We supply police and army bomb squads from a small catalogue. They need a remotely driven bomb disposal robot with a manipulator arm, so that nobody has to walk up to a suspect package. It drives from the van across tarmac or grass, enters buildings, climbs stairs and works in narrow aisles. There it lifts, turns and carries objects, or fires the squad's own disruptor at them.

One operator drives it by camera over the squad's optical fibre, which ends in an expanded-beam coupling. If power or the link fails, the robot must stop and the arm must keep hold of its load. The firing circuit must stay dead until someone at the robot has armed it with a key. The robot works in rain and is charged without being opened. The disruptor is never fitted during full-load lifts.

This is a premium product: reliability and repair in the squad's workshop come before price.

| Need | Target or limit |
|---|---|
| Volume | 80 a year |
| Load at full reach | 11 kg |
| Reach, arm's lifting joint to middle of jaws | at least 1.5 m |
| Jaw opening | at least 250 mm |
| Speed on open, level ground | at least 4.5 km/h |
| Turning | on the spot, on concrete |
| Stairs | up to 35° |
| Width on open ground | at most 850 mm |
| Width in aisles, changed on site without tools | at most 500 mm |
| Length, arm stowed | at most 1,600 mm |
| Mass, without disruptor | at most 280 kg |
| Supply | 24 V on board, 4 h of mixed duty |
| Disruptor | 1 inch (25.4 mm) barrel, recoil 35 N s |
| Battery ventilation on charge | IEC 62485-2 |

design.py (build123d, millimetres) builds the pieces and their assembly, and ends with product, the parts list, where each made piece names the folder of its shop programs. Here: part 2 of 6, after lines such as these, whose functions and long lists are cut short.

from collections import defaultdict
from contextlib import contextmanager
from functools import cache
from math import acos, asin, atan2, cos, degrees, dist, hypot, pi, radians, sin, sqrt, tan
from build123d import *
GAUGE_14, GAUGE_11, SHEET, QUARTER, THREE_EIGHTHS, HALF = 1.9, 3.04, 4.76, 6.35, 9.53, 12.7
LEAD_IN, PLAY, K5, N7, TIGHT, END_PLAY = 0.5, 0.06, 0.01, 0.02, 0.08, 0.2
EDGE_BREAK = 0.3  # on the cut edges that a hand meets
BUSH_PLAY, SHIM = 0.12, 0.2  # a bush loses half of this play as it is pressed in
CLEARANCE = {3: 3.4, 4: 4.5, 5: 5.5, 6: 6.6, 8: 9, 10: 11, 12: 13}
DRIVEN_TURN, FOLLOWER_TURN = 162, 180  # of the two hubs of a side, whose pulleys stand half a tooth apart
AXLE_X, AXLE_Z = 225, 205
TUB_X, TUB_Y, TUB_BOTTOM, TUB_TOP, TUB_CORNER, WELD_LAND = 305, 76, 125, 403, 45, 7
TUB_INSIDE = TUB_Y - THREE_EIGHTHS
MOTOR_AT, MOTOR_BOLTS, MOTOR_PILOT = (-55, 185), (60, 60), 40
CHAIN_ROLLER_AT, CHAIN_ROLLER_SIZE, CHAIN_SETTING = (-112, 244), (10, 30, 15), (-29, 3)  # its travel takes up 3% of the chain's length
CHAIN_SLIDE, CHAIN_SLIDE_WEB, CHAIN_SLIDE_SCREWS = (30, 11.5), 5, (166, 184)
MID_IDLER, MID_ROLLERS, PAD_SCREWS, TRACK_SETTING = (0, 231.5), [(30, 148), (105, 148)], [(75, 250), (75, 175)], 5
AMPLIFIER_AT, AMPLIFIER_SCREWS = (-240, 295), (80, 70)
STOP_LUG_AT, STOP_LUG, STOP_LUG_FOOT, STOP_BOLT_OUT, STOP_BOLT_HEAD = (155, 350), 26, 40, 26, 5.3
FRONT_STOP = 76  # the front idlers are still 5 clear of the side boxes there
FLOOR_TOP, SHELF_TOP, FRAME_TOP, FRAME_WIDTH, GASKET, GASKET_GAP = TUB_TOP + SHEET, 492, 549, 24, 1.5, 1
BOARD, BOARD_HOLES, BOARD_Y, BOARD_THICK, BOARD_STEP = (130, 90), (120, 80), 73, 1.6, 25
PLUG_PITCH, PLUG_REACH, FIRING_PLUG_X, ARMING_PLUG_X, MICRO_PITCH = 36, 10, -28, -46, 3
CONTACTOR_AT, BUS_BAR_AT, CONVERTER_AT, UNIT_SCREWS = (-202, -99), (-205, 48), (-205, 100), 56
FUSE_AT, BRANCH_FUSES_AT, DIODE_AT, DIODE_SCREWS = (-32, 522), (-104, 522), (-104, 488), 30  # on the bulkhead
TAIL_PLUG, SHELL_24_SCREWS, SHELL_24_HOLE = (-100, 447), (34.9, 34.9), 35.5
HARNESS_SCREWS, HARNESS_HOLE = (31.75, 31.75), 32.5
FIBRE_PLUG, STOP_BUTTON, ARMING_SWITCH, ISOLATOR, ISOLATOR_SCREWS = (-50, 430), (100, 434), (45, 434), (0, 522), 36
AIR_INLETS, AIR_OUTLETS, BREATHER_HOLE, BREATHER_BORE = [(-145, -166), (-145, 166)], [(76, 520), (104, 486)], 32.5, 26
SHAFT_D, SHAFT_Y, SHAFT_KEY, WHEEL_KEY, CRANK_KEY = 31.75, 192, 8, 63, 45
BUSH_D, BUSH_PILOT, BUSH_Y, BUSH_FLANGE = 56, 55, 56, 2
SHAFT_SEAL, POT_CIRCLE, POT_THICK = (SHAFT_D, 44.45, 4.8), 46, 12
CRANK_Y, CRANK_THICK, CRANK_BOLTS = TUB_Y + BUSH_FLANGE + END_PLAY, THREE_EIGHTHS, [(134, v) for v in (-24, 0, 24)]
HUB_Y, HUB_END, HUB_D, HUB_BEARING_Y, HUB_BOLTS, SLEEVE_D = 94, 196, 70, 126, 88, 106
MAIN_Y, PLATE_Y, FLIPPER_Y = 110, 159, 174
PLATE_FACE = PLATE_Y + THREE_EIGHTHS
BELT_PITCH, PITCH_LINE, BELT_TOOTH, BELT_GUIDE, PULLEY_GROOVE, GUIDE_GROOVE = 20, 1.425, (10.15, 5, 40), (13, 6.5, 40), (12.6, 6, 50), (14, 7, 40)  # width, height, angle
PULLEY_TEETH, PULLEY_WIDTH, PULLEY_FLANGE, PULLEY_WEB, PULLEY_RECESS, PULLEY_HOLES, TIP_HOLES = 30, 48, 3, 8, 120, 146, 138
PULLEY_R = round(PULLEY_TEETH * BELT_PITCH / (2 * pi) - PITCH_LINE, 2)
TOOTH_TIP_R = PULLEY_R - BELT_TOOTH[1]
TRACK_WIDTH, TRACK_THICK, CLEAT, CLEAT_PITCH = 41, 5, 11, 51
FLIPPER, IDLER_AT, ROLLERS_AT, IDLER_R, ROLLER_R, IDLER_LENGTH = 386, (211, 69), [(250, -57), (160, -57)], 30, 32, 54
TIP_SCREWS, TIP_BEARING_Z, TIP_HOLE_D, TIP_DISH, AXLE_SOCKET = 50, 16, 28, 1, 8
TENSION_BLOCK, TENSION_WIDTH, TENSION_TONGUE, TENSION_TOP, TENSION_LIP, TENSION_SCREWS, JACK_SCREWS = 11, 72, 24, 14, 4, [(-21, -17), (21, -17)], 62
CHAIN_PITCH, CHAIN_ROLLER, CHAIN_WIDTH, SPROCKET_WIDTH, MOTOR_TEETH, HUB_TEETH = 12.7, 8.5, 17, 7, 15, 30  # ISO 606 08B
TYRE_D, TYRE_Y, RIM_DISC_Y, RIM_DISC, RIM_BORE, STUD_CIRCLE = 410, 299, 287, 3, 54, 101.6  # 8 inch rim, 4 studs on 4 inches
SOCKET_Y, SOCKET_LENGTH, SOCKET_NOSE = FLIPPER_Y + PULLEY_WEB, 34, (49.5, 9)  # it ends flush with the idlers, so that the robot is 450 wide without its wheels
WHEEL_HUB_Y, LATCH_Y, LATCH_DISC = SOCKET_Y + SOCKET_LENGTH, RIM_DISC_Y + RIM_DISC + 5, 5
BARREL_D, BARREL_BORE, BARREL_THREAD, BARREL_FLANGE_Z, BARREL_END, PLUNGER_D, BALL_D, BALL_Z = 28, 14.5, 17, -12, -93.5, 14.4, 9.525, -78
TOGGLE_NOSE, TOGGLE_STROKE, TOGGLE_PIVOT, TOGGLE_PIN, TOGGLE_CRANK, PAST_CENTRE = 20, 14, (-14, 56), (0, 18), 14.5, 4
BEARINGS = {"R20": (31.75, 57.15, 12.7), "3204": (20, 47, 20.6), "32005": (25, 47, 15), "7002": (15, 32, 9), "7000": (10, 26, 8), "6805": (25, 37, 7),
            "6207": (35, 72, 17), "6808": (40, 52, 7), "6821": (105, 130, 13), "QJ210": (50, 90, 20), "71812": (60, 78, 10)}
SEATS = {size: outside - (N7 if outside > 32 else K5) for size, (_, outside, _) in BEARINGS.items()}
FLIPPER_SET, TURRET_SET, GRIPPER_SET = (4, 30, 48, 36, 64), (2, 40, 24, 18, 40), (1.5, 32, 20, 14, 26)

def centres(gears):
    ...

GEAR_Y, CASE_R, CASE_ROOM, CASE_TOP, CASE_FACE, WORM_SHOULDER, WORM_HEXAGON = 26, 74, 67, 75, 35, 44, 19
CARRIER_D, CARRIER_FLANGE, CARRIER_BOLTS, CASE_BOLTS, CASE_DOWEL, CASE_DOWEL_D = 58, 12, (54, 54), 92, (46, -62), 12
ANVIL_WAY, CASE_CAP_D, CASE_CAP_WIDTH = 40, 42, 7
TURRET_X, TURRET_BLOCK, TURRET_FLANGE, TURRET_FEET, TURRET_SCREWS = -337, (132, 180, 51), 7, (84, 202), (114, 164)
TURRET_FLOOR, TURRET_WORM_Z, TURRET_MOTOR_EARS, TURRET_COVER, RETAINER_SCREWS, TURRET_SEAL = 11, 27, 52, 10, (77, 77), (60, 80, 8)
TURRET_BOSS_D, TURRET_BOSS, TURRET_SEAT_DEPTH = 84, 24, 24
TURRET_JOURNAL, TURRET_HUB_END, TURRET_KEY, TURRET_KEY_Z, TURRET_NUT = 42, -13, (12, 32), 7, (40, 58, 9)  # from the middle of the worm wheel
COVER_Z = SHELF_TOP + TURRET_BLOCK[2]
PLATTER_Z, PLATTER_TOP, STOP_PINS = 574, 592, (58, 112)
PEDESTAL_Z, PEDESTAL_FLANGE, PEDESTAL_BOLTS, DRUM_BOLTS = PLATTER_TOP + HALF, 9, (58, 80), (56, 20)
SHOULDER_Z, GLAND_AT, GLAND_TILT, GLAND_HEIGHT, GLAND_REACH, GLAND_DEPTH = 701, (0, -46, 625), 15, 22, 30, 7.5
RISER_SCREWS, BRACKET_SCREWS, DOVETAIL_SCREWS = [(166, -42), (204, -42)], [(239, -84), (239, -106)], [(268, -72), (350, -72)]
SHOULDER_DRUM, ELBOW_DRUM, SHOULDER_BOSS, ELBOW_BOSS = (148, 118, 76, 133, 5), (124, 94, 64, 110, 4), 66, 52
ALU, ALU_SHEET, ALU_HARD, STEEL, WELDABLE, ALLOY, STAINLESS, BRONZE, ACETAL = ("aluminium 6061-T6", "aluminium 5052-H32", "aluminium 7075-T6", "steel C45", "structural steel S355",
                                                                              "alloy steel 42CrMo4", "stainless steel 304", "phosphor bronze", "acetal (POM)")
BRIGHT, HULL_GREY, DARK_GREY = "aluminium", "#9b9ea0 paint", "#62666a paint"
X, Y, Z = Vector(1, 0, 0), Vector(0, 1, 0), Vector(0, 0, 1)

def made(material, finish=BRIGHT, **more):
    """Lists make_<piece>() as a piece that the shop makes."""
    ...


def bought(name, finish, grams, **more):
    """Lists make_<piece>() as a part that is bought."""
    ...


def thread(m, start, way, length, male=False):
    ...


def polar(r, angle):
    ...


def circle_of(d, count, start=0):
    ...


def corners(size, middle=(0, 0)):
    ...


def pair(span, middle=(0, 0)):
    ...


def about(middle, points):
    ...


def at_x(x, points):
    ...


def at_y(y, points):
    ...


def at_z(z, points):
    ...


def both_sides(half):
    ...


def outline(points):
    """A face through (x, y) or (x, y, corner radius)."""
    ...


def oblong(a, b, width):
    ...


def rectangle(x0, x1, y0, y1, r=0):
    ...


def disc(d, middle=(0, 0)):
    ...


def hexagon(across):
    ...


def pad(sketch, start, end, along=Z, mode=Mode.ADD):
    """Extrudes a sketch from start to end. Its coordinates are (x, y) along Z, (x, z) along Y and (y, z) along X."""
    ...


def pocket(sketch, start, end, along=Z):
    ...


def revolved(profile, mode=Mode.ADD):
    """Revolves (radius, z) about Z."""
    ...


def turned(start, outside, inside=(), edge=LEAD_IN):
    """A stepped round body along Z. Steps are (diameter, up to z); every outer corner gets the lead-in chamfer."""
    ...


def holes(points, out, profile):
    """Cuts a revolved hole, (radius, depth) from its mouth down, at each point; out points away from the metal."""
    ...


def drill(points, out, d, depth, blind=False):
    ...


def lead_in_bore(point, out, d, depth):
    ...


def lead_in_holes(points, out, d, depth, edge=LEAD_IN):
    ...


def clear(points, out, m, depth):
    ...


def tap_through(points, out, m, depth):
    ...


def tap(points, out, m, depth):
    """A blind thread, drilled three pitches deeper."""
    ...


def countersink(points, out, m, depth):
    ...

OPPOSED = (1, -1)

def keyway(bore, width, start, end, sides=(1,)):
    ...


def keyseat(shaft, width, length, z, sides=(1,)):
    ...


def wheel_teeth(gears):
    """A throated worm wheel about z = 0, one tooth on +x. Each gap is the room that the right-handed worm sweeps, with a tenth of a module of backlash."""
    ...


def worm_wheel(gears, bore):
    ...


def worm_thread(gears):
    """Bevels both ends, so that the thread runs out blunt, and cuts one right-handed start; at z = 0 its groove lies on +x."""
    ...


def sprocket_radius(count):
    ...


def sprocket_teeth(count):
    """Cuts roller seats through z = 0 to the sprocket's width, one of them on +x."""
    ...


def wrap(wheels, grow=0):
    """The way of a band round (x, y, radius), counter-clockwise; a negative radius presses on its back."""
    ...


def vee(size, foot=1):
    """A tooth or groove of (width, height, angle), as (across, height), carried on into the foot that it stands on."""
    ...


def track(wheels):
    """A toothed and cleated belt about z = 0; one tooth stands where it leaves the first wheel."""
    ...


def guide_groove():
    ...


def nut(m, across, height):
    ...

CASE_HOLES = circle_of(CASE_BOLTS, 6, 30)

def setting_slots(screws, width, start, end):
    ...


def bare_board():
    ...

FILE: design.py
@made("FR4", "green plastic")
def make_controller_board():
    with BuildPart() as part:
        bare_board()
        drill([(x, BOARD[1] / 2 - 4.6, BOARD_THICK) for x in (FIRING_PLUG_X, ARMING_PLUG_X)], Z, 3, BOARD_THICK)  # for the pegs of the Micro-Fit 3.0 headers
    return part.part


# The plugs on a board's edges: which, where, and the way that each faces
EDGE_PLUGS = [("Board plug", k * PLUG_PITCH, BOARD[1] / 2, 0) for k in (-1, 0, 1)] + [("Board plug", s * BOARD[0] / 2, 0, -90 * s) for s in (-1, 1)]
BOARD_PLUGS = {"Driver board": EDGE_PLUGS[:4],
               "Controller board": [("Firing plug", FIRING_PLUG_X, BOARD[1] / 2, 0), *EDGE_PLUGS[1:], ("Arming plug", ARMING_PLUG_X, BOARD[1] / 2, 0), ("Tilt sensor", 0, 0, 0)]}  # the sensor lies in the middle


@bought("terminal header with its plug, 6 poles at 5.08, 12 A, with coding pegs set differently at each place", "#3f9a55 plastic", 14)
def make_board_plug():
    with BuildPart() as part:
        pad(outline([(-12, 0), (0, 0), (0, -1), (PLUG_REACH, -1), (PLUG_REACH, 14), (0, 14), (0, 8.6), (-12, 8.6)]), -16.2, 16.2, X)
    return part.part


def latching_plug(poles):
    """Molex Micro-Fit 3.0, single row: the header, and the plug in it."""
    half = poles * MICRO_PITCH / 2
    with BuildPart() as part:
        pad(rectangle(-half - 1.8, half + 1.8, -9.9, 0), 0, 5.6)
        pad(rectangle(-half - 0.4, half + 0.4, 0, PLUG_REACH), 0.2, 8.5)
    return part.part


@bought("latching header with its plug, Micro-Fit 3.0, 3 poles, 5 A", "red plastic", 3)
def make_firing_plug():  # the only one of its kind in the robot, so the firing lead fits nowhere else
    return latching_plug(3)


@bought("latching header with its plug, Micro-Fit 3.0, 2 poles, 5 A", "black plastic", 2)
def make_arming_plug():
    return latching_plug(2)


@bought("tilt sensor chip, two axes, 8.6 x 7.6 x 3.3", "black plastic", 1)
def make_tilt_sensor():  # guards the arm's reach to the side
    with BuildPart() as part:
        pad(rectangle(-4.3, 4.3, -3.8, 3.8), 0, 3.3)
    return part.part


@bought("fibre transceiver with video switch, audio and RS-485, 12 V 6 W", "blue paint", 320)
def make_fibre_transceiver():
    with BuildPart() as part:
        bare_board()
        pad(rectangle(-52, 52, -42, 42, 3), BOARD_THICK, 28)
    return part.part


@bought("two-channel brushed DC servo amplifier 24 V, 60 A continuous and 120 A peak a channel, with brake outputs", "black paint", 600, threads=[thread(5, p, Z, 9) for p in at_z(0, corners(AMPLIFIER_SCREWS))])
def make_traction_amplifier():
    with BuildPart() as part:
        pad(rectangle(-48, 48, -43, 43, 3), 0, 32)
        pad(rectangle(-42, 42, 43, 55), 4, 26)  # terminal strip
        tap(at_z(0, corners(AMPLIFIER_SCREWS)), -Z, 5, 9)
    return part.part


def unit_foot(width):
    pad(rectangle(-UNIT_SCREWS / 2 - 6, UNIT_SCREWS / 2 + 6, -width / 2, width / 2, 4), 0, 3.5)
    clear(at_z(3.5, pair(UNIT_SCREWS)), Z, 4, 3.5)


@bought("sealed contactor 200 A, coil 12 V 4 W", "black plastic", 430)
def make_contactor():
    with BuildPart() as part:
        unit_foot(24)
        pad(disc(44), 0, 58)
        for stud in pair(24):
            pad(disc(8, stud), 58, 70)
    return part.part


@bought("slow main fuse 100 A and charging fuse 10 A in one holder", "red plastic", 90)
def make_main_fuse():
    with BuildPart() as part:
        unit_foot(24)
        pad(rectangle(-22, 22, -12, 12, 2), 0, 20)
        for stud in pair(30):
            pad(disc(8, stud), 20, 30)
    return part.part


@bought("blade fuse block, five separate ways and a negative bus, with fuses 3 x 20 A and 2 x 5 A", "black plastic", 80)
def make_branch_fuses():
    with BuildPart() as part:
        unit_foot(34)
        pad(rectangle(-22, 22, -17, 17, 2), 0, 18)
        for x in (-16, -8, 0, 8, 16):
            pad(rectangle(x - 2, x + 2, -6, 6), 18, 25)
    return part.part


@bought("Schottky diode module 100 V 160 A, SOT-227, insulated base", "black plastic", 30)
def make_return_diode():  # leads braking current past the open contactor into the batteries
    with BuildPart() as part:
        pad(rectangle(-19, 19, -12.5, 12.5, 3), 0, 3.5)
        pad(rectangle(-10.5, 10.5, -12.5, 12.5), 0, 12)
        clear(at_z(3.5, pair(DIODE_SCREWS)), Z, 4, 3.5)
    return part.part


@bought("negative bus bar 150 A, three studs", "black plastic", 110)
def make_bus_bar():
    with BuildPart() as part:
        unit_foot(24)
        pad(rectangle(-22, 22, -12, 12, 2), 0, 20)
        for stud in (*pair(30), (0, 0)):
            pad(disc(8, stud), 20, 30)
    return part.part


@bought("DC converter 24 V to 12 V, 60 W, fused", "black paint", 250)
def make_converter():
    with BuildPart() as part:
        unit_foot(40)
        pad(rectangle(-22, 22, -20, 20, 2), 0, 26)
    return part.part


SHELL_22, SHELL_24 = 34.9, 38.1
PANEL_THREAD = [thread(20, (0, 0, 0), -Z, 8, True)]


@bought("emergency stop button, latching, 24 V 3 A, M20", "red plastic", 60, threads=PANEL_THREAD)
def make_stop_button():
    with BuildPart() as part:
        turned(-22, [(17, -8), (20, 0), (28, 6), (16, 12), (36, 22)], edge=1)
    return part.part


@bought("key switch 24 V 3 A, M20, key free only when off", "stainless steel", 45, threads=PANEL_THREAD)
def make_arming_switch():  # whoever wires the firing posts takes its key along
    with BuildPart() as part:
        turned(-22, [(17, -8), (20, 0), (26, 5)], edge=1)
        pocket(rectangle(-4, 4, -1, 1), -6, 5)
    return part.part


ISOLATOR_UNIT, ISOLATOR_STUDS, ISOLATOR_DEPTH = "battery isolator switch 24 V 200 A, with two M8 studs and its key", 24, 50


@bought(ISOLATOR_UNIT, "black plastic", 160, threads=[thread(5, p, -Z, 9) for p in at_z(0, pair(ISOLATOR_SCREWS))])
def make_isolator():
    with BuildPart() as part:
        pad(rectangle(-25, 25, -18, 18, 6), -34, 0)
        turned(0, [(22, 16)], [(0, 4), (12, 16)])
        for stud in pair(ISOLATOR_STUDS):
            pad(disc(8, stud), -ISOLATOR_DEPTH, -34)
        tap(at_z(0, pair(ISOLATOR_SCREWS)), Z, 5, 9)
    return part.part


@bought(ISOLATOR_UNIT, "red plastic", 10)
def make_isolator_key():
    with BuildPart() as part:
        turned(4, [(12, 18)])
        pad(rectangle(-3, 3, -16, 16, 2), 17, 30)
    return part.part


BREATHER = "hooded vent M32 with splash baffle and lock nut, 5.3 cm2 free"


@bought(BREATHER, "black plastic", 16, threads=[thread(32, (0, 0, 0), -Z, 11, True)])
def make_breather():  # two in the floor and two high in the tail air the batteries, which need 4.7 cm2 each way on charge (IEC 62485-2)
    with BuildPart() as part:
        turned(-11, [(32, 0), (40, 18)], [(BREATHER_BORE, 16), (0, 18)], edge=1)
        pocket(rectangle(-20, 0, -BREATHER_BORE / 2, BREATHER_BORE / 2), 4, 16)
        pocket(rectangle(-13, 0, -20, 20), 4, 16)  # its baffle is left undrawn
    return part.part


@bought(BREATHER, "black plastic", 4, threads=[thread(32, (0, 0, 0), Z, 5)])
def make_breather_nut():
    with BuildPart() as part:
        nut(32, 36, 5)
    return part.part


@bought("expanded-beam fibre receptacle with cap, M20", "stainless steel", 70, threads=PANEL_THREAD)
def make_fibre_socket():
    with BuildPart() as part:
        turned(-16, [(14, -8), (20, 0), (38, 16)], edge=1)
    return part.part


def box_receptacle(shell, hole, flange, screws, m):
    pad(rectangle(-flange / 2, flange / 2, -flange / 2, flange / 2, 4), 0, 3.5)
    turned(-14, [(hole - 0.5, 0), (shell, 20)])  # its coupling is left plain
    clear(at_z(3.5, corners(screws)), Z, m, 3.5)


@bought("MIL-DTL-26482 box receptacle 22-41, with 14 crimp contacts of 13 A and 27 of 7.5 A", "#4a4d42 paint", 55)
def make_harness_connector():  # the arm harness ends in it
    with BuildPart() as part:
        box_receptacle(SHELL_22, HARNESS_HOLE, 39.7, HARNESS_SCREWS, 3)
    return part.part


@bought("MIL-DTL-26482 straight plug 22-41, keyed", "#4a4d42 paint", 90)
def make_harness_plug():  # mated from above, with the deck off
    with BuildPart() as part:
        turned(8, [(42, 28), (36, 52)], [(SHELL_22, 20), (0, 52)], edge=1)
    return part.part


@bought("driving camera, 12 V 2 W, M20 barrel", "black paint", 80, threads=PANEL_THREAD)
def make_driving_camera():
    with BuildPart() as part:
        turned(-26, [(17, -8), (20, 0), (28, 8)], [(0, 6), (16, 8)], edge=0.8)
    return part.part


@bought("MIL-DTL-5015 box receptacle, shell 24", "#4a4d42 paint", 60)
def make_tail_socket():
    with BuildPart() as part:
        box_receptacle(SHELL_24, SHELL_24_HOLE, 45, SHELL_24_SCREWS, 4)
    return part.part


@bought("MIL-DTL-5015 right-angle plug, shell 24", "#4a4d42 paint", 160)
def make_tail_plug():
    with BuildPart() as part:
        turned(8, [(44, 26), (38, 32), (42, 44), (34, 84)], [(SHELL_24, 20), (0, 84)], edge=1)
        for d, start, end in ((32, -24, 0), (38, -34, -24), (30, -46, -34), (20, -58, -46), (12, -70, -58)):
            pad(disc(d, (0, 66)), start, end, Y)
    return part.part


# ---------------------------------------------------------------- traction drive

TRACTION = "right-angle geared rare-earth DC motor 24 V 900 W, gearbox 23:1, with spring-applied brake and encoder"


@bought(TRACTION, "black paint", 8400, threads=[thread(8, p, -Z, 16) for p in at_z(0, corners(MOTOR_BOLTS))])
def make_traction_motor():
    with BuildPart() as part:
        pad(rectangle(-46, 47, -54, 50, 10), -97, 0)
        turned(0, [(MOTOR_PILOT, 8)])
        for d, start, end in ((78, 50, 58), (96, 58, 182), (72, 182, 206), (44, 206, 216)):  # flange, motor, brake, encoder
            pad(disc(d, (0, -48.5)), start, end, Y)
        drill([(0, 0, 8)], Z, 20.1, 48.2)
        tap(at_z(0, corners(MOTOR_BOLTS)), Z, 8, 16)
    return part.part


@bought(TRACTION, "steel", 185)
def make_traction_shaft():
    end = HUB_Y + SPROCKET_WIDTH - TUB_INSIDE - LEAD_IN
    with BuildPart() as part:
        turned(-40, [(20, end)])
        pad(rectangle(8, 12.5, -3, 3), end - 20, end - 1)  # its key
    return part.part


@made(STEEL, "blackened steel")
def make_motor_sprocket():
    with BuildPart() as part:
        turned(-14, [(42, 0), (2 * sprocket_radius(MOTOR_TEETH) + 6, SPROCKET_WIDTH)], [(20, SPROCKET_WIDTH)])
        sprocket_teeth(MOTOR_TEETH)
        pocket(rectangle(0, 12.8, -3, 3), -14, SPROCKET_WIDTH)  # DIN 6885, 6 x 6
        tap_through([(0, 21, -8)], Y, 6, 13)
    return part.part


CHAIN_Y = HUB_Y + SPROCKET_WIDTH / 2
CHAIN_ROLLER_Y, TRACK_ROLLER = CHAIN_Y - CHAIN_ROLLER_SIZE[2] / 2, "sealed yoke track roller NATR10-PP, 10 x 30 x 15"


@bought("roller chain ISO 606 08B-1, 50 links", "blackened steel", 440)
def make_chain():
    plate = 5.5
    hub, motor, _ = wheels = [(-AXLE_X, AXLE_Z, sprocket_radius(HUB_TEETH)), (*MOTOR_AT, sprocket_radius(MOTOR_TEETH)), (*CHAIN_ROLLER_AT, -CHAIN_ROLLER_SIZE[1] / 2 - plate)]
    seated = about(hub, [p for p in circle_of(2 * hub[2], HUB_TEETH, DRIVEN_TURN) if p[0] < 10]) + about(motor, [p for p in circle_of(2 * motor[2], MOTOR_TEETH) if p[0] > 5])
    free = [run.position_at(k * CHAIN_PITCH / run.length) for run in wrap(wheels).edges().filter_by(GeomType.LINE) for k in range(int(run.length / CHAIN_PITCH + 0.3))]
    free = [p for p in free if all((p - Vector(x, y)).length > r + 7.5 for x, y, r in (hub, motor))]
    with BuildPart() as part:
        plates = Face(wrap(wheels, plate), [wrap(wheels, -plate)])
        pad(plates, 3.9, 7)
        pad(plates, -7, -3.9)
        with Locations(*seated, *free):
            Cylinder(CHAIN_ROLLER / 2, 8)
            Cylinder(2.2, CHAIN_WIDTH)
    return part.part


@made(STEEL, "blackened steel")
def make_chain_slide():  # sets its roller down on the chain, outside the sealed tub; its two screws hold 4.8 kN, and the chain lifts it with 2.7 at most
    (width, thick), (lower, upper) = CHAIN_SLIDE, (z - CHAIN_ROLLER_AT[1] for z in CHAIN_SLIDE_SCREWS)
    foot, top = lower - CHAIN_SETTING[1] - 8, upper - CHAIN_SETTING[0]
    with BuildPart() as part:
        pad(outline([(-width / 2, foot, 2), (width / 2, foot, 2), (width / 2, 13, 12), (-width / 2, 13, 12)]), 0, thick)
        pad(disc(22), 0, CHAIN_ROLLER_Y - TUB_Y)
        pocket(oblong((0, foot), (0, top), CLEARANCE[8]), 0, thick)
        pocket(oblong((0, foot), (0, top), 17), CHAIN_SLIDE_WEB, thick)
        tap_through([(0, 0, CHAIN_ROLLER_Y - TUB_Y)], Z, 10, CHAIN_ROLLER_Y - TUB_Y)
    return part.part


@bought(TRACK_ROLLER, "steel", 20)
def make_chain_roller_race():
    bore, _, width = CHAIN_ROLLER_SIZE
    with BuildPart() as part:
        turned(0, [(23, 1.5), (16, width - 1.5), (23, width)], [(bore + PLAY, width)], edge=0.3)
    return part.part


@bought(TRACK_ROLLER, "steel", 45)
def make_chain_roller():
    _, outside, width = CHAIN_ROLLER_SIZE
    with BuildPart() as part:
        turned(0.5, [(outside, width - 0.5)], [(23.2, 1.6), (16.1, width - 1.6), (23.2, width - 0.5)], edge=0.3)
    return part.part


def hub_body(first_steps):
    flange, end, seat, width = MAIN_Y - HUB_Y, HUB_END - HUB_Y, SEATS["R20"], BEARINGS["R20"][2]
    turned(0, [*first_steps, (SLEEVE_D, flange), (HUB_D - PLAY, end)],
           [(58, HUB_BEARING_Y - HUB_Y), (seat, HUB_BEARING_Y + width - HUB_Y), (51, SHAFT_Y - width - HUB_Y), (seat, end)])
    tap_through(at_z(flange, circle_of(HUB_BOLTS, 4, 45)), Z, 8, flange)


@made(STEEL, "blackened steel")
def make_plain_hub():
    with BuildPart() as part:
        hub_body([])
    return part.part


@made(STEEL, "blackened steel")
def make_sprocket_hub():
    with BuildPart() as part:
        hub_body([(2 * sprocket_radius(HUB_TEETH) + 6, SPROCKET_WIDTH)])
        sprocket_teeth(HUB_TEETH)
    return part.part


GROOVE_CORNER = 3.3


@made(ALU, DARK_GREY)
def make_drive_pulley():  # its bore and teeth are masked from the paint
    groove = outline([(PULLEY_R - h, a, GROOVE_CORNER) if h > 0 else (PULLEY_R - h, a) for a, h in vee(PULLEY_GROOVE)])
    with BuildPart() as part:
        turned(0, [(2 * PULLEY_R, PULLEY_WIDTH)], [(HUB_D, PULLEY_WEB), (PULLEY_RECESS, PULLEY_WIDTH)])
        guide_groove()
        with BuildSketch(mode=Mode.PRIVATE) as grooves:
            with PolarLocations(0, PULLEY_TEETH):
                add(groove)
        pocket(grooves.sketch, 0, PULLEY_WIDTH)
        drill(at_z(PULLEY_WIDTH, circle_of(PULLEY_HOLES, 8, 22.5)), Z, 22, PULLEY_WIDTH)
        clear(at_z(PULLEY_WIDTH, circle_of(HUB_BOLTS, 4, 45)), Z, 8, PULLEY_WIDTH)
    return part.part


SLEEVE_Y, SLEEVE_SHOULDER = MAIN_Y + PULLEY_WEB, 111


@made(ALU)
def make_hub_sleeve():
    """Spaces the two pulleys, and carries the sealed bearing of the flipper plate."""
    length = FLIPPER_Y - SLEEVE_Y
    with BuildPart() as part:
        turned(0, [(SLEEVE_SHOULDER, PLATE_Y - SLEEVE_Y), (BEARINGS["6821"][0], length)], [(HUB_D, length)])
        clear(at_z(length, circle_of(HUB_BOLTS, 4, 45)), Z, 8, length)
    return part.part


@bought("steel-corded polyurethane timing belt T20-1560, 78 teeth, slit to 41, with K13 guide, 2 backing and welded cleats", "#77766f rubber", 850)
def make_main_track():
    with BuildPart() as part:
        track([(-AXLE_X, 0, PULLEY_R), (AXLE_X, 0, PULLEY_R), (MID_IDLER[0], MID_IDLER[1] - AXLE_Z, -IDLER_R - TRACK_THICK - CLEAT)])
    return part.part


@bought("steel-corded polyurethane timing belt T20-1400, 70 teeth, slit to 41, with K13 guide, 2 backing and welded cleats", "#8d8b82 rubber", 750)
def make_flipper_track():
    with BuildPart() as part:
        track([(0, 0, PULLEY_R), (FLIPPER, 0, PULLEY_R), (*IDLER_AT, -IDLER_R - TRACK_THICK - CLEAT)])
    return part.part


# ---------------------------------------------------------------- flipper drive

def inline_motor(gearbox, motor, length, ears, m, shaft):
    """A planetary gearmotor standing on z = 0, with a two-eared flange."""
    turned(0, [(gearbox, 0.4 * length), (motor, 0.92 * length), (0.7 * motor, length)], [(shaft + 0.1, 15.2), (0, length)])
    pad(oblong(*pair(ears), 2.6 * m), 0, 6)
    drill([(0, 0, 0)], -Z, shaft + 0.1, 15.2)
    clear(at_z(6, pair(ears)), Z, m, 6)


def tang_shaft(d, tang, start, end):
    """A gearmotor's shaft that ends in a tang, from start to end below the flange."""
    pad(disc(d), -end, 15)
    for s in (-1, 1):
        pocket(rectangle(-d, d, s * (tang - PLAY) / 2, s * d), -end, -start)


FLIPPER_MOTOR = "right-angle geared DC motor 24 V 300 W with bevel and planetary gearbox 60:1 and slip clutch"
CARRIER_TOP = CASE_TOP + CARRIER_FLANGE
WORM_END, WORM_DRIVE = CARRIER_TOP + 24, 24
WHEEL_HUB = (GEAR_Y - BUSH_Y + END_PLAY, CASE_FACE - END_PLAY)
WHEEL_KEY_Y = sum(WHEEL_HUB) / 2 - GEAR_Y
COVER_SCREWS = [*(polar((CASE_R + CASE_ROOM) / 2, a) for a in (90, 180, 225, 270)), (-64, 65), (44, 66), (34, -68), (112, -66), (113, 47)]


def carrier_flange(start, end):
    pad(rectangle(-CASE_FACE, CASE_FACE, -CASE_FACE, CASE_FACE, 7) - disc(50), start, end)
    clear(at_z(end, corners(CARRIER_BOLTS)), Z, 8, end - start)


@bought(FLIPPER_MOTOR, "black paint", 3900)
def make_flipper_motor():
    with BuildPart() as part:
        carrier_flange(0, 8)
        turned(-3, [(40 - PLAY, 0), (62, 96)], [(30.1, 30), (0, 96)])
        for d, start, end in ((38, 0, 36), (78, 36, 154)):
            pad(disc(d, (0, 62)), start, end, X)
    return part.part

@bought(FLIPPER_MOTOR, "steel", 100)
def make_flipper_motor_shaft():
    with BuildPart() as part:
        turned(0.5, [(30, 30 - END_PLAY)])
        pocket(hexagon(WORM_HEXAGON), 0, WORM_DRIVE + 1)
    return part.part


@made(ALLOY, "steel")
def make_flipper_worm():
    (module, _, d, _, length), (journal, _, width) = FLIPPER_SET, BEARINGS["32005"]
    with BuildPart() as part:
        turned(-WORM_SHOULDER - width, [(journal, -WORM_SHOULDER), (31, -length / 2), (d + 2 * module, length / 2), (31, WORM_SHOULDER),
                                        (journal, WORM_SHOULDER + width + 1), (22.5, WORM_END)])
        pocket(disc(journal) - hexagon(WORM_HEXAGON - PLAY), CARRIER_TOP, WORM_END)
        worm_thread(FLIPPER_SET)
    return part.part


@bought(worm_wheel(FLIPPER_SET, SHAFT_D), "bronze", 3200)
def make_flipper_wheel():  # its flanks take 420 MPa at rated torque and 500 at peak, and bear 660
    with BuildPart() as part:
        wheel_teeth(FLIPPER_SET)
        turned(WHEEL_HUB[0], [(52, WHEEL_HUB[1])])
        lead_in_bore((0, 0, WHEEL_HUB[0]), -Z, SHAFT_D, WHEEL_HUB[1] - WHEEL_HUB[0])
        keyway(SHAFT_D, SHAFT_KEY, *WHEEL_HUB, OPPOSED)
    return part.part


def case_plan():
    end = centres(FLIPPER_SET) + CASE_FACE
    return outline([(-CASE_R, -CASE_R, CASE_R - 1), (end, -CASE_R, 3), (end, CASE_TOP), (-CASE_R, CASE_TOP, 10)])


@made(ALU)
def make_gear_case():
    """Packed with grease. It pilots on the shaft's bush, so that one piece fixes the centre distance, and a dowel takes its torque.
    The worm's bore is open below, where an anvil backs the lower cone and then the worm as they are pressed."""
    x, back, seat_floor = centres(FLIPPER_SET), GEAR_Y - TUB_INSIDE, WORM_SHOULDER + BEARINGS["32005"][2]
    with BuildPart() as part:
        pad(case_plan(), back, CASE_FACE)
        pocket(disc(2 * CASE_ROOM), -FLIPPER_SET[3] / 2 - 2, CASE_FACE)
        pocket(rectangle(x - 38, x + 30, -WORM_SHOULDER, WORM_SHOULDER, 10), -30, CASE_FACE)
        lead_in_bore((0, 0, back), -Z, BUSH_PILOT, -back)
        lead_in_bore((x, CASE_TOP, 0), Y, CARRIER_D, CASE_TOP - WORM_SHOULDER + 10)
        drill([(x, 0, 0)], Y, SEATS["32005"], seat_floor)
        drill([(x, 0, 0)], Y, ANVIL_WAY, CASE_R)
        lead_in_bore((x, -CASE_R, 0), -Y, CASE_CAP_D, CASE_CAP_WIDTH)
        tap(at_y(CASE_TOP, corners(CARRIER_BOLTS, (x, 0))), Y, 8, 18)
        tap(at_z(CASE_FACE, COVER_SCREWS), Z, 4, 9)
        tap(at_z(back, CASE_HOLES), -Z, 8, 12)
        lead_in_holes([(*CASE_DOWEL, back)], -Z, CASE_DOWEL_D + 0.03, 21)
    return part.part


@bought(f"gearbox end cap, NBR on a steel cup, {CASE_CAP_D} x {CASE_CAP_WIDTH}", "black rubber", 14, material="rubber NBR")
def make_case_cap():  # shuts the worm's bore
    with BuildPart() as part:
        turned(0, [(CASE_CAP_D + 0.2, CASE_CAP_WIDTH)])
        pocket(disc(CASE_CAP_D - 4), 2, CASE_CAP_WIDTH)
    return part.part


@made(ALU)
def make_gear_cover():
    with BuildPart() as part:
        pad(case_plan(), 0, QUARTER)
        drill([(0, 0, QUARTER)], Z, SHAFT_D + 0.75, QUARTER)
        clear(at_z(QUARTER, COVER_SCREWS), Z, 4, QUARTER)
    return part.part


@made(ALU)
def make_worm_carrier():
    """Holds the worm's upper bearing and pilots the motor; a shim under its shoulder sets the preload."""
    with BuildPart() as part:
        turned(WORM_SHOULDER, [(CARRIER_D - PLAY, CARRIER_TOP - 1)], [(SEATS["32005"], WORM_SHOULDER + BEARINGS["32005"][2] + SHIM), (40, CARRIER_TOP - 1)])
        pad(disc(CARRIER_D) - disc(40), CASE_TOP, CARRIER_TOP)
        carrier_flange(CASE_TOP, CARRIER_TOP)
    return part.part


@bought("hardened dowel pin ISO 8734 12 x 30", "steel", 26)
def make_case_dowel():
    with BuildPart() as part:
        turned(-30, [(CASE_DOWEL_D + N7, 0)], edge=1)
    return part.part


CRANK_KEY_Y, CRANK_BOSS_D, CRANK_BORE = (CRANK_Y + HUB_BEARING_Y) / 2, 52, 31.8  # the ground shaft keeps its stock size
SHAFT_LEAD_IN = [(SHAFT_D / 2 - LEAD_IN, SHAFT_Y), (SHAFT_D / 2, SHAFT_Y - 2)]


@made(ALLOY, "steel")
def make_cross_shaft():
    with BuildPart() as part:
        revolved(both_sides([(0, SHAFT_Y), *SHAFT_LEAD_IN]))  # leads seals and bearings on
        keyseat(SHAFT_D, SHAFT_KEY, WHEEL_KEY, WHEEL_KEY_Y, OPPOSED)
        for s in (-1, 1):
            keyseat(SHAFT_D, SHAFT_KEY, CRANK_KEY, s * CRANK_KEY_Y, OPPOSED)
            tap([(0, 0, s * SHAFT_Y)], Z * s, 10, 20)
    return part.part


@made(BRONZE, "bronze")
def make_shaft_bush():
    wall, end = TUB_Y - BUSH_Y, TUB_Y + BUSH_FLANGE - BUSH_Y
    with BuildPart() as part:
        turned(0, [(BUSH_PILOT - PLAY, wall - 9), (BUSH_D + TIGHT, wall), (64, end)], [(SHAFT_D + BUSH_PLAY, end - 5), (SHAFT_SEAL[1], end)])
        tap(at_z(0, pair(POT_CIRCLE)), -Z, 3, 6)
    return part.part


@made(STAINLESS, "stainless steel")
def make_shaft_washer():
    with BuildPart() as part:
        pad(disc(39), 0, GAUGE_11)
        clear([(0, 0, GAUGE_11)], Z, 10, GAUGE_11)
    return part.part


@made(WELDABLE, "blackened steel")
def make_crank():
    """In front its ear is on top, and meets the stop bolt squarely. At the rear, where the flippers go upright, the blank is turned over."""
    reach, face = STOP_LUG_AT[1] - AXLE_Z, AXLE_X - STOP_LUG_AT[0] - STOP_BOLT_OUT - STOP_BOLT_HEAD
    with BuildPart() as part:
        pad(outline(both_sides([(-36, 36, 34), (148, 37, 8)])), 0, CRANK_THICK)
        pad(Rot(0, 0, 90 - FRONT_STOP) * outline([(reach - 48, -12), (reach + 4, -12), (reach + 12, face, 4), (reach - 11, face, 4)]), 0, CRANK_THICK)
        drill([(0, 0, CRANK_THICK)], Z, CRANK_BOSS_D - 2, CRANK_THICK)
        tap_through(at_z(CRANK_THICK, CRANK_BOLTS), Z, 10, CRANK_THICK)
    return part.part


@made(WELDABLE, "blackened steel")
def make_crank_boss():  # bored and broached after welding; its two keys bear at 120 MPa under the peak torque, and its fillet weld of 5 takes 30
    length = HUB_BEARING_Y - CRANK_Y
    with BuildPart() as part:
        turned(0, [(CRANK_BOSS_D - 2.3, CRANK_THICK), (CRANK_BOSS_D, length - 1), (39.6, length)], [(CRANK_BORE, length)])
        keyway(SHAFT_D, SHAFT_KEY, 0, length, OPPOSED)
    return part.part


@made(ALU)
def make_crank_block():
    """Reaches round the main track, from the crank to the flipper plate."""
    length = PLATE_Y - CRANK_Y - CRANK_THICK
    with BuildPart() as part:
        Box(28.575, 69.85, length, align=(Align.CENTER, Align.CENTER, Align.MIN))
        clear([(0, v, length) for _, v in CRANK_BOLTS], Z, 10, length)
    return part.part


# ---------------------------------------------------------------- flippers

def flipper_plate(hand):
    def up(points):
        return [(p[0], hand * p[1], *p[2:]) for p in points]
    t = THREE_EIGHTHS
    pad(outline(up([(-80, -80, 78), (130, -84, 100), (266, -84, 60), (FLIPPER + 44, -33, 42), (FLIPPER + 44, 36, 42), (256, 84, 30), (164, 84), (-80, 80, 78)])), 0, t)
    drill([(0, 0, t)], Z, SEATS["6821"], t)
    (u, v), notch = IDLER_AT, IDLER_AT[1] + TENSION_LIP - TRACK_SETTING
    for width, floor in ((TENSION_WIDTH + 1, notch), (TENSION_TONGUE + 0.4, v - TENSION_TONGUE / 2 - TRACK_SETTING)):  # guides the tension block
        pocket(rectangle(u - width / 2, u + width / 2, hand * floor, hand * 90), 0, t)
    tap([(x, hand * notch, t / 2) for x, _ in pair(JACK_SCREWS, IDLER_AT)], Y * hand, 5, 16)
    tap_through(at_z(t, up(about(IDLER_AT, TENSION_SCREWS))), Z, 8, t)
    clear(at_z(t, CRANK_BOLTS), Z, 10, t)
    tap_through(at_z(t, up(ROLLERS_AT)), Z, 12, t)
    countersink([(FLIPPER + x, y, 0) for x, y in circle_of(TIP_SCREWS, 6)], -Z, 5, t)


@made(ALU, HULL_GREY)
def make_flipper_plate():
    with BuildPart() as part:
        flipper_plate(1)
    return part.part


@made(ALU, HULL_GREY)
def make_mirrored_flipper_plate():
    with BuildPart() as part:
        flipper_plate(-1)
    return part.part


@made(ALU, HULL_GREY, threads=[thread(12, (0, 0, -TENSION_BLOCK), Z, TENSION_BLOCK + THREE_EIGHTHS)])
def make_tension_block():
    """The idler's axle seats on its tongue. Two jack screws draw it down against the track, and two more clamp it."""
    half, t = TENSION_WIDTH / 2, THREE_EIGHTHS
    with BuildPart() as part:
        pad(rectangle(-half, half, -33, TENSION_TOP), -TENSION_BLOCK, 0)
        pad(Rot(0, 0, 90) * outline(both_sides([(TENSION_TOP, half), (TENSION_LIP, half), (TENSION_LIP, TENSION_TONGUE / 2, 3.5), (-TENSION_TONGUE / 2, TENSION_TONGUE / 2, 3)])), 0, t)
        tap_through([(0, 0, t)], Z, 12, TENSION_BLOCK + t)
        clear(at_y(TENSION_TOP, pair(JACK_SCREWS, (0, t / 2))), Y, 5, TENSION_TOP - TENSION_LIP)
        setting_slots(TENSION_SCREWS, CLEARANCE[8], -TENSION_BLOCK, 0)
        setting_slots(TENSION_SCREWS, 16, -TENSION_BLOCK, -QUARTER)
    return part.part


@made(ALU)
def make_idler():
    with BuildPart() as part:
        turned(END_PLAY, [(2 * IDLER_R, IDLER_LENGTH - 3.5), (104, IDLER_LENGTH)], [(26, IDLER_LENGTH)])
    return part.part


@bought("sintered bronze bush 20 x 26 x 50", "bronze", 70)
def make_idler_bush():
    with BuildPart() as part:
        turned(0, [(26 + TIGHT, 50)], [(20, 50)])
    return part.part


@made(STAINLESS, "stainless steel", threads=[thread(12, (0, 0, -4), -Z, 17, True)])
def make_idler_axle():
    neck = IDLER_LENGTH + 2 * END_PLAY
    head = neck + 2
    with BuildPart() as part:
        turned(-21, [(12, -4), (9.5, 0), (20 - BUSH_PLAY, neck), (38, head)])
        drill([(0, 0, head)], Z, AXLE_SOCKET - 0.1, AXLE_SOCKET + 3, blind=True)
        pocket(hexagon(AXLE_SOCKET), head - AXLE_SOCKET, head)
    return part.part


@made(ACETAL, "#8b8a86 plastic")
def make_roller():
    with BuildPart() as part:
        turned(END_PLAY, [(30, 9), (2 * ROLLER_R, 22), (44, 37), (2 * ROLLER_R, 52)], [(16.2, 40 - END_PLAY), (30, 52)])
    return part.part


@bought("shoulder screw ISO 7379 16 x 40, M12", "blackened steel", 110, threads=[thread(12, (0, 0, 0), -Z, 18, True)])
def make_roller_screw():
    with BuildPart() as part:
        turned(-18, [(12, 0), (16, 40), (24, 51)])
        pocket(hexagon(8), 45, 51)
    return part.part


TIP_SEAT = FLIPPER_Y + TIP_BEARING_Z - PLATE_FACE
TIP_END = TIP_SEAT + BEARINGS["3204"][2]
TIP_HOLE_SPOTS = circle_of(TIP_HOLES, 8, 22.5)


@made(STEEL, "blackened steel", threads=[thread(10, (0, 0, TIP_END - 0.5), -Z, 18)])
def make_tip_axle():
    with BuildPart() as part:
        turned(0, [(62, 10), (27, TIP_SEAT), (20, TIP_END - 0.5)])
        tap_through(at_z(10, circle_of(TIP_SCREWS, 6)), Z, 5, 10)
        tap([(0, 0, TIP_END - 0.5)], Z, 10, 18)
    return part.part


@made(ALU, DARK_GREY)
def make_tip_pulley():
    """It drives nothing, so the tips of the track's teeth run on its plain rim, between two flanges."""
    w, rim, f, e, seat = PULLEY_WIDTH, PULLEY_R + TRACK_THICK, PULLEY_FLANGE, EDGE_BREAK, SEATS["3204"] / 2
    side = [(39, 3), (50, 3), (53, TIP_DISH), (84, TIP_DISH), (85, 0), (rim - e, 0), (rim, e), (rim, f - e), (rim - e, f), (TOOTH_TIP_R, f)]
    with BuildPart() as part:
        revolved([(20, 8), (39, 8), *side, *((r, w - z) for r, z in side[::-1]),
                  (39, w - 10), (seat + LEAD_IN, w - 10), (seat, w - 10 - LEAD_IN), (seat, TIP_BEARING_Z), (20, TIP_BEARING_Z)])
        guide_groove()
        r, through = TIP_HOLE_D / 2, w - 2 * TIP_DISH
        holes(at_z(w - TIP_DISH, TIP_HOLE_SPOTS), Z, [(r + e, 0), (r, e), (r, through - e), (r + e, through), (0, through)])
    return part.part


@made(ALU)
def make_tip_cap():
    with BuildPart() as part:
        turned(0, [(27, 4), (67, 9.5)], [(CLEARANCE[10], 9.5)])
    return part.part


@made("brass C360", "brass", threads=[thread(10, (0, 0, -4), -Z, 20, True)])
def make_tip_screw():
    with BuildPart() as part:
        turned(-24, [(10, -4), (8, 0), (36, 4)])
        drill(at_z(4, pair(24)), Z, 3.2, 4)  # for a pin spanner
    return part.part


# ---------------------------------------------------------------- wheels

BALL_R = (PLUNGER_D + BALL_D) / 2 + K5


@made(STEEL, "blackened steel")
def make_wheel_socket():  # sunk in the pulley; its rim takes the wheel's weight and tilt, and the latch's balls catch behind the cone in its nose
    (nose, height), face, bore, room = SOCKET_NOSE, SOCKET_LENGTH, BARREL_D / 2 + 0.1, 18
    catch = LATCH_Y + BALL_Z - SOCKET_Y + BALL_R - bore + (BALL_D / 2 + PLAY) * sqrt(2)
    with BuildPart() as part:
        turned(0, [(SLEEVE_D - PLAY, face), (nose, face + height)], [(HUB_D, face - 8), (2 * bore, face + height)], edge=1)
        revolved([(0, 0), (room, 0), (room, catch + bore - room), (bore, catch), (0, catch)], Mode.SUBTRACT)
        clear(at_z(face, circle_of(HUB_BOLTS, 4, 45)), Z, 8, face)
    return part.part


@made(ALU, threads=[thread(10, p, -Z, 18) for p in at_z(RIM_DISC_Y - WHEEL_HUB_Y, circle_of(STUD_CIRCLE, 4))])
def make_wheel_hub():
    """Comes off with the wheel. Its skirt reaches into the pulley, and turns on the socket until the heads of the four hub bolts drop in and drive it; only then will the latch shut."""
    face = RIM_DISC_Y - WHEEL_HUB_Y
    with BuildPart() as part:
        turned(1 - SOCKET_LENGTH, [(PULLEY_RECESS - 2, face - 28), (124, face), (RIM_BORE - 0.2, face + RIM_DISC)],
               [(SLEEVE_D, 0), (SOCKET_NOSE[0] + 0.5, LATCH_Y + BARREL_FLANGE_Z - WHEEL_HUB_Y), (BARREL_D, face + RIM_DISC)])
        lead_in_holes(at_z(0, circle_of(HUB_BOLTS, 4, 45)), -Z, 13.5, 9, edge=1)
        tap(at_z(face, circle_of(STUD_CIRCLE, 4)), Z, 10, 18)
    return part.part


WHEEL = "steel wheel rim 8 x 4.5, 4 on 4 inch, with valve"


@bought(WHEEL, "white paint", 1900, material="mild steel S235")
def make_rim():
    well = RIM_DISC_Y - TYRE_Y
    with BuildPart() as part:
        revolved([(RIM_BORE / 2, well), (83, well), (84, -22), (97, -32), (99, -59, 6), (112, -62), (112, -59), (101.6, -56), (100, -30), (87, -20), (87, 14), (100, 24),
                  (101.6, 56), (112, 59), (112, 62), (99, 59, 6), (97, 26, 5), (84, 16, 5), (82, well + RIM_DISC, 10), (RIM_BORE / 2, well + RIM_DISC)])
        clear(at_z(well + RIM_DISC, circle_of(STUD_CIRCLE, 4)), Z, 10, RIM_DISC)
        pocket(disc(9, (0, 6)), 78, 92, Y)
    return part.part


@bought(WHEEL, "black rubber", 10)
def make_valve():
    with BuildPart() as part:
        turned(-6, [(9, 8), (10.5, 17)], edge=1)
    return part.part


@bought("turf tyre 16 x 5.50-8, tubeless, 140 wide on its 4.5 inch rim", "black rubber", 3300, material="rubber NR")
def make_tyre():
    r, count = TYRE_D / 2, 44
    blocks = []
    for row, (z, top, slope) in enumerate(((-54.5, r - 5.5, -27), (-33, r - 0.6, 0), (-11, r - 0.2, 0), (11, r - 0.2, 0), (33, r - 0.6, 0), (54.5, r - 5.5, 27))):
        chevron = outline([((-1) ** row * y, dz) for y, dz in ((-13, -9), (8, -9), (13, 0), (8, 9), (-13, 9), (-8, 0))])
        block = Pos(top, 0, z) * Rot(0, -slope, 0) * Solid.extrude((Plane.YZ * chevron).face(), X * -8)
        blocks += [Rot(0, 0, 360 * (k + row % 2 / 2) / count) * block for k in range(count)]
    with BuildPart() as part:
        outer = [(99.4, 53), (101.6, 56), (112, 59), (118, 63), (152, 72, 90), (r - 17, 65, 6), (r - 5.5, 42.5)]
        inner = [(99.2, 48), (152, 65, 60), (r - 22, 58), (r - 14, 42)]
        revolved(both_sides(outer) + both_sides(inner)[::-1])
        add(blocks, clean=False)
    return part.part


@made(STAINLESS, "stainless steel")
def make_latch_disc():
    with BuildPart() as part:
        turned(0, [(60, LATCH_DISC)], [(16.5, LATCH_DISC)])
    return part.part


@made(STAINLESS, "stainless steel", threads=[thread(16, (0, 0, -LATCH_DISC - LEAD_IN), -Z, BARREL_THREAD)])
def make_latch_barrel():  # the mouths of its three holes are staked to keep the balls, which is not drawn
    top = -LATCH_DISC - LEAD_IN
    with BuildPart() as part:
        turned(BARREL_END, [(BARREL_D, BARREL_FLANGE_Z - 3), (37, BARREL_FLANGE_Z), (BARREL_D + TIGHT / 2, top)], [(BARREL_BORE, top)])
        drill([(0, 0, top)], Z, 16, BARREL_THREAD)
        for way in circle_of(2, 3):
            drill([Vector(way) * BARREL_D / 2 + Z * BALL_Z], Vector(way), 9.7, 10)
    return part.part


@bought("stainless steel ball 3/8 inch, hardened", "stainless steel", 3.5)
def make_latch_ball():
    with BuildPart() as part:
        Sphere(BALL_D / 2)
    return part.part


def toggle_angle(stroke):
    """The direction from the handle's pivot to the rod's pin, and their distance."""
    way = Vector(TOGGLE_PIN) + Y * stroke - Vector(TOGGLE_PIVOT)
    return degrees(atan2(way.Y, way.X)), way.length


TOGGLE = "push-pull toggle clamp, M16 x 1.5 nose, 14 stroke, locks past centre"
TOGGLE_KNEE = about(TOGGLE_PIVOT, [polar(TOGGLE_CRANK, toggle_angle(0)[0] - PAST_CENTRE)])[0]
ROD_END, TOGGLE_ROD, TOGGLE_RIVET, TOGGLE_LINK = -TOGGLE_NOSE - TOGGLE_STROKE, 9.5, 5, 10


def toggle_throw():
    angle, span = toggle_angle(TOGGLE_STROKE)
    bend = acos((TOGGLE_CRANK ** 2 + span ** 2 - dist(TOGGLE_KNEE, TOGGLE_PIN) ** 2) / (2 * TOGGLE_CRANK * span))
    return angle + degrees(bend) - toggle_angle(0)[0] + PAST_CENTRE


@made(STAINLESS, "stainless steel", threads=[thread(6, (0, 0, 2.5), Z, 9.5, True)])
def make_latch_plunger():  # its head holds the balls out; drawn back, it lets them fall onto its neck
    r, head, tip = PLUNGER_D / 2, BALL_Z - ROD_END - 3.5, BARREL_END - ROD_END
    with BuildPart() as part:
        turned(-1, [(4.5, 2.5), (6, 12)])
        revolved([(0, 0), (r - LEAD_IN, 0), (r, -LEAD_IN), (r, head), (4.25, head - 5), (4.25, tip), (0, tip)])
    return part.part


def toggle_rivet(at):
    pad(disc(TOGGLE_RIVET, at), -12, 12, Y)
    for s in (-1, 1):
        pad(disc(9, at), *sorted((s * 11.3, s * 13)), Y)


@bought(TOGGLE, "zinc steel", 95, threads=[thread(16, (0, 0, 0), -Z, TOGGLE_NOSE, True)])
def make_latch_body():
    stop = TOGGLE_KNEE[0] - TOGGLE_LINK / 2
    with BuildPart() as part:
        turned(-TOGGLE_NOSE, [(16, 11)])
        pad(hexagon(22), 0, 8)
        pad(outline([(-6, 2), (-6, 9), (stop, 28, 6), (stop, 49), (-8, 53, 3), (-8, 62, 5), (-25, 62, 8), (-25, 20, 10), (-11, 2)]), -8, 8, Y)
        toggle_rivet(TOGGLE_PIVOT)
        drill([(0, 0, 11)], Z, TOGGLE_ROD + 0.1, 11 + TOGGLE_NOSE)
    return part.part


@bought(TOGGLE, "zinc steel", 27, threads=[thread(6, (0, 0, ROD_END), Z, 14)])
def make_latch_rod():
    with BuildPart() as part:
        turned(ROD_END, [(TOGGLE_ROD, TOGGLE_PIN[1] + 5)])
        for s in (-1, 1):
            pocket(rectangle(-6, 6, s * 3, s * 6), TOGGLE_PIN[1] - 6, TOGGLE_PIN[1] + 5)
        drill(at_y(3, [TOGGLE_PIN]), Y, TOGGLE_RIVET + 0.1, 6)
        tap([(0, 0, ROD_END)], -Z, 6, 14)
    return part.part


@bought(TOGGLE, "zinc steel", 22)
def make_latch_link():
    with BuildPart() as part:
        for s in (-1, 1):
            pad(oblong(TOGGLE_PIN, TOGGLE_KNEE, TOGGLE_LINK), *sorted((s * 3.1, s * 8)), Y)
        pad(disc(TOGGLE_RIVET, TOGGLE_PIN), -9, 9, Y)
        toggle_rivet(TOGGLE_KNEE)
    return part.part


@bought(TOGGLE, "zinc steel", 70)
def make_latch_lever():
    with BuildPart() as part:
        pad(outline([(-21, 63, 6), (-17, 35.5, 5), (4, 39), (78, 39, 3), (78, 55, 3), (6, 55), (-8, 63, 6)]), -12, 12, Y)
        pad(outline(both_sides([(-22, 11.2), (18, 11.2), (36, 3), (78, 3)])), 30, 70, mode=Mode.INTERSECT)
        pocket(outline(both_sides([(-23, 8.1), (17, 8.1), (33, 0.8)])), 30, 70)
        drill(at_y(12, [TOGGLE_PIVOT, TOGGLE_KNEE]), Y, TOGGLE_RIVET + 0.1, 24)
    return part.part


@bought(TOGGLE, "#c0282e plastic", 10, material="PVC")
def make_latch_grip():
    with BuildPart() as part:
        pad(rectangle(-8, 8, 35, 59, 6), 39, 84, X)
        pocket(rectangle(-3, 3, 39, 55), 39, 78, X)
    return part.part


# ---------------------------------------------------------------- turret

TURRET_WORM = (centres(TURRET_SET), TURRET_WORM_Z)
TURRET_MOTOR = "geared DC motor 24 V 60 W with planetary gearbox 30:1"


@made(ALU)
def make_turret_block():
    (a, b), h, y = (s / 2 for s in TURRET_BLOCK[:2]), TURRET_BLOCK[2], TURRET_WORM[0]
    seat, depth, through = SEATS["6207"], TURRET_SEAT_DEPTH, TURRET_FLOOR + TURRET_BOSS
    with BuildPart() as part:
        pad(rectangle(-a, a, -b, b), 0, h)
        pad(rectangle(-a, a, -b - 22, b + 22), 0, TURRET_FLANGE)
        pad(disc(TURRET_BOSS_D), -TURRET_BOSS, 0)
        pocket(rectangle(-48, 48, -48, y + 18, 11), TURRET_FLOOR, h)  # the gear room
        holes([(0, 0, TURRET_FLOOR)], Z, [(seat / 2 + LEAD_IN, 0), (seat / 2, LEAD_IN), (seat / 2, depth), (31, depth), (31, depth + 1), (18, depth + 1), (18, through), (0, through)])
        clear(at_z(TURRET_FLANGE, corners(TURRET_FEET, (10, 0))), Z, 8, TURRET_FLANGE)
        tap(at_z(h, corners(TURRET_SCREWS)), Z, 8, 16.5)
        tap(at_z(-TURRET_BOSS, pair(POT_CIRCLE)), -Z, 3, 6)
        for s in (-1, 1):
            drill(at_x(s * a, [TURRET_WORM]), X * s, SEATS["7002"], 28)
            tap(at_x(s * a, pair(TURRET_MOTOR_EARS, TURRET_WORM)), X * s, 5, 11.5)
    return part.part


@made(ALU)
def make_turret_cover():
    (a, b), top = (s / 2 for s in TURRET_BLOCK[:2]), PLATTER_Z - COVER_Z - 2
    seat, width, seal = SEATS["QJ210"] / 2, BEARINGS["QJ210"][2], TURRET_SEAL[1] / 2
    with BuildPart() as part:
        pad(rectangle(-a, a, -b, b), 0, TURRET_COVER)
        pad(disc(102), 0, top)
        holes([(0, 0, 0)], -Z, [(seat + LEAD_IN, 0), (seat, LEAD_IN), (seat, width), (seal, width), (seal, top), (0, top)])
        tap_through(at_z(TURRET_COVER, corners(RETAINER_SCREWS)), Z, 5, TURRET_COVER)
        clear(at_z(TURRET_COVER, corners(TURRET_SCREWS)), Z, 8, TURRET_COVER)
        countersink(at_z(0, pair(20, (0, -STOP_PINS[0] - 3))), -Z, 5, TURRET_COVER)
    return part.part


@made(ALU)
def make_bearing_retainer():  # clamps the turret's bearing, and pilots the cover in the block
    with BuildPart() as part:
        pad(rectangle(-47.7, 47.7, -47.7, 47.7, 12), 0, QUARTER)
        drill([(0, 0, QUARTER)], Z, TURRET_SEAL[1], QUARTER)
        countersink(at_z(QUARTER, corners(RETAINER_SCREWS)), Z, 5, QUARTER)
    return part.part


@made(ALU)
def make_stop_block():
    with BuildPart() as part:
        pad(rectangle(-17, 17, -14, 8), 0, 19)
        pad(rectangle(-5.5, 5.5, -14, -7), 0, 34)  # a finger beside the platter's rim
        tap(at_z(0, pair(20)), -Z, 5, 12)
    return part.part


STOP_PIN_D = 7.938
STOP_PIN_SPOTS = [polar(STOP_PINS[0], -90 + s * STOP_PINS[1]) for s in (-1, 1)]


SPINDLE_END, SPINDLE_THREAD = -TURRET_WORM_Z - TURRET_BOSS - POT_THICK - 1, (TURRET_HUB_END - TURRET_NUT[2] - 0.5, TURRET_HUB_END - 0.5)


@made(ALU_HARD, threads=[thread(TURRET_NUT[0], (0, 0, SPINDLE_THREAD[0]), Z, TURRET_NUT[2], True)])
def make_turret_spindle():
    """Platter and hollow spindle in one; z = 0 is the middle of the worm wheel. The main journal is 0.5 short, so that the lock nut
    draws the wheel and both halves of the bearing's inner ring against the shoulder."""
    zero, m = SHELF_TOP + TURRET_WORM_Z, TURRET_NUT[0]
    seat, under, top = COVER_Z - zero, PLATTER_Z - zero, PLATTER_TOP - zero
    with BuildPart() as part:
        turned(SPINDLE_END, [(SHAFT_D, -42), (35, SPINDLE_THREAD[0]), (m, SPINDLE_THREAD[1]), (m - 2.3, SPINDLE_THREAD[1] + 3.5), (TURRET_JOURNAL - 2 * K5, seat + 0.5),
                             (50, seat + BEARINGS["QJ210"][2]), (60, under), (132, top)], [(18, top)])
        keyseat(TURRET_JOURNAL, *TURRET_KEY, TURRET_KEY_Z, OPPOSED)
        tap_through(at_z(top, corners(PEDESTAL_BOLTS)), Z, 8, top - under)
        drill(at_z(top, STOP_PIN_SPOTS), Z, STOP_PIN_D, top - under)
    return part.part


@bought("hardened dowel pin 5/16 x 1 1/4 inch", "steel", 12)
def make_stop_pin():
    with BuildPart() as part:
        turned(-31.75, [(STOP_PIN_D + N7, 0)], edge=0.6)
    return part.part


@bought("slit cable sealing insert, 12 in an 18 bore, 20 long", "black rubber", 4, material="rubber EPDM")
def make_harness_seal():  # keeps rain out of the hollow spindle
    with BuildPart() as part:
        turned(0, [(19.4, 20)], [(12, 20)], edge=1)
    return part.part


@bought(worm_wheel(TURRET_SET, TURRET_JOURNAL), "bronze", 720)
def make_turret_wheel():  # its flanks take 365 MPa at rated torque and 515 at peak, and bear 660; its two keys bear at 79 at peak
    top = TURRET_BLOCK[2] - TURRET_WORM_Z
    with BuildPart() as part:
        wheel_teeth(TURRET_SET)
        turned(TURRET_HUB_END, [(60, top)])
        lead_in_bore((0, 0, top), Z, TURRET_JOURNAL, top - TURRET_HUB_END)
        keyway(TURRET_JOURNAL, TURRET_KEY[0], TURRET_HUB_END, top, OPPOSED)
    return part.part


def circlip(groove, outside, thick):
    pad(disc(outside), 0, thick)
    pocket(disc(groove), 0, thick)
    pocket(rectangle(-outside, 0, -2, 2), 0, thick)


@bought("slotted lock nut DIN 981 KM8, M40 x 1.5", "steel", 85, threads=[thread(TURRET_NUT[0], (0, 0, 0), Z, TURRET_NUT[2])])
def make_turret_nut():
    m, outside, height = TURRET_NUT
    with BuildPart() as part:
        revolved([(m / 2, 0), (25, 0), (outside / 2, 2.3), (outside / 2, height), (m / 2, height)])
        for k in range(4):
            pocket(Rot(0, 0, 90 * k) * rectangle(outside / 2 - 2.5, outside, -3, 3), 0, height)
    return part.part


@made(ALLOY, "steel")
def make_turret_worm():
    (module, _, d, _, length), end = TURRET_SET, TURRET_BLOCK[0] / 2 - 1
    shoulder = end + 1 - SHIM - BEARINGS["7002"][2]
    with BuildPart() as part:
        turned(-end, [(15, -shoulder), (17.5, -length / 2), (d + 2 * module, length / 2), (17.5, shoulder), (15, end)])
        pocket(rectangle(-9, 9, -2.5, 2.5), end - 7.5, end)
        worm_thread(TURRET_SET)
    return part.part


@made(ALU)
def make_worm_cap():  # bends at 43 MPa under the worm's 5 kN
    with BuildPart() as part:
        pad(rectangle(-34, 34, -19, 19, 4), 0, THREE_EIGHTHS)
        clear(at_z(THREE_EIGHTHS, pair(TURRET_MOTOR_EARS)), Z, 5, THREE_EIGHTHS)
    return part.part


@bought(TURRET_MOTOR, "black paint", 850)
def make_turret_motor():
    with BuildPart() as part:
        inline_motor(42, 40, 110, TURRET_MOTOR_EARS, 5, 12)
    return part.part


@bought(TURRET_MOTOR, "steel", 25)
def make_turret_motor_shaft():
    with BuildPart() as part:
        tang_shaft(12, 5, 0.5, 8)
    return part.part


@made(ALU)
def make_turret_plate():
    with BuildPart() as part:
        pad(outline(both_sides([(-56, 57, 30), (232, 57, 8)])), 0, HALF)
        pocket(oblong((0, -24), (0, 0), 18), 0, HALF)  # cable way
        clear(at_z(HALF, corners(PEDESTAL_BOLTS)), Z, 8, HALF)
        tap_through(at_z(HALF, RISER_SCREWS), Z, 6, HALF)
    return part.part


PEDESTAL_HEIGHT = SHOULDER_Z - SHOULDER_DRUM[2] - PEDESTAL_Z
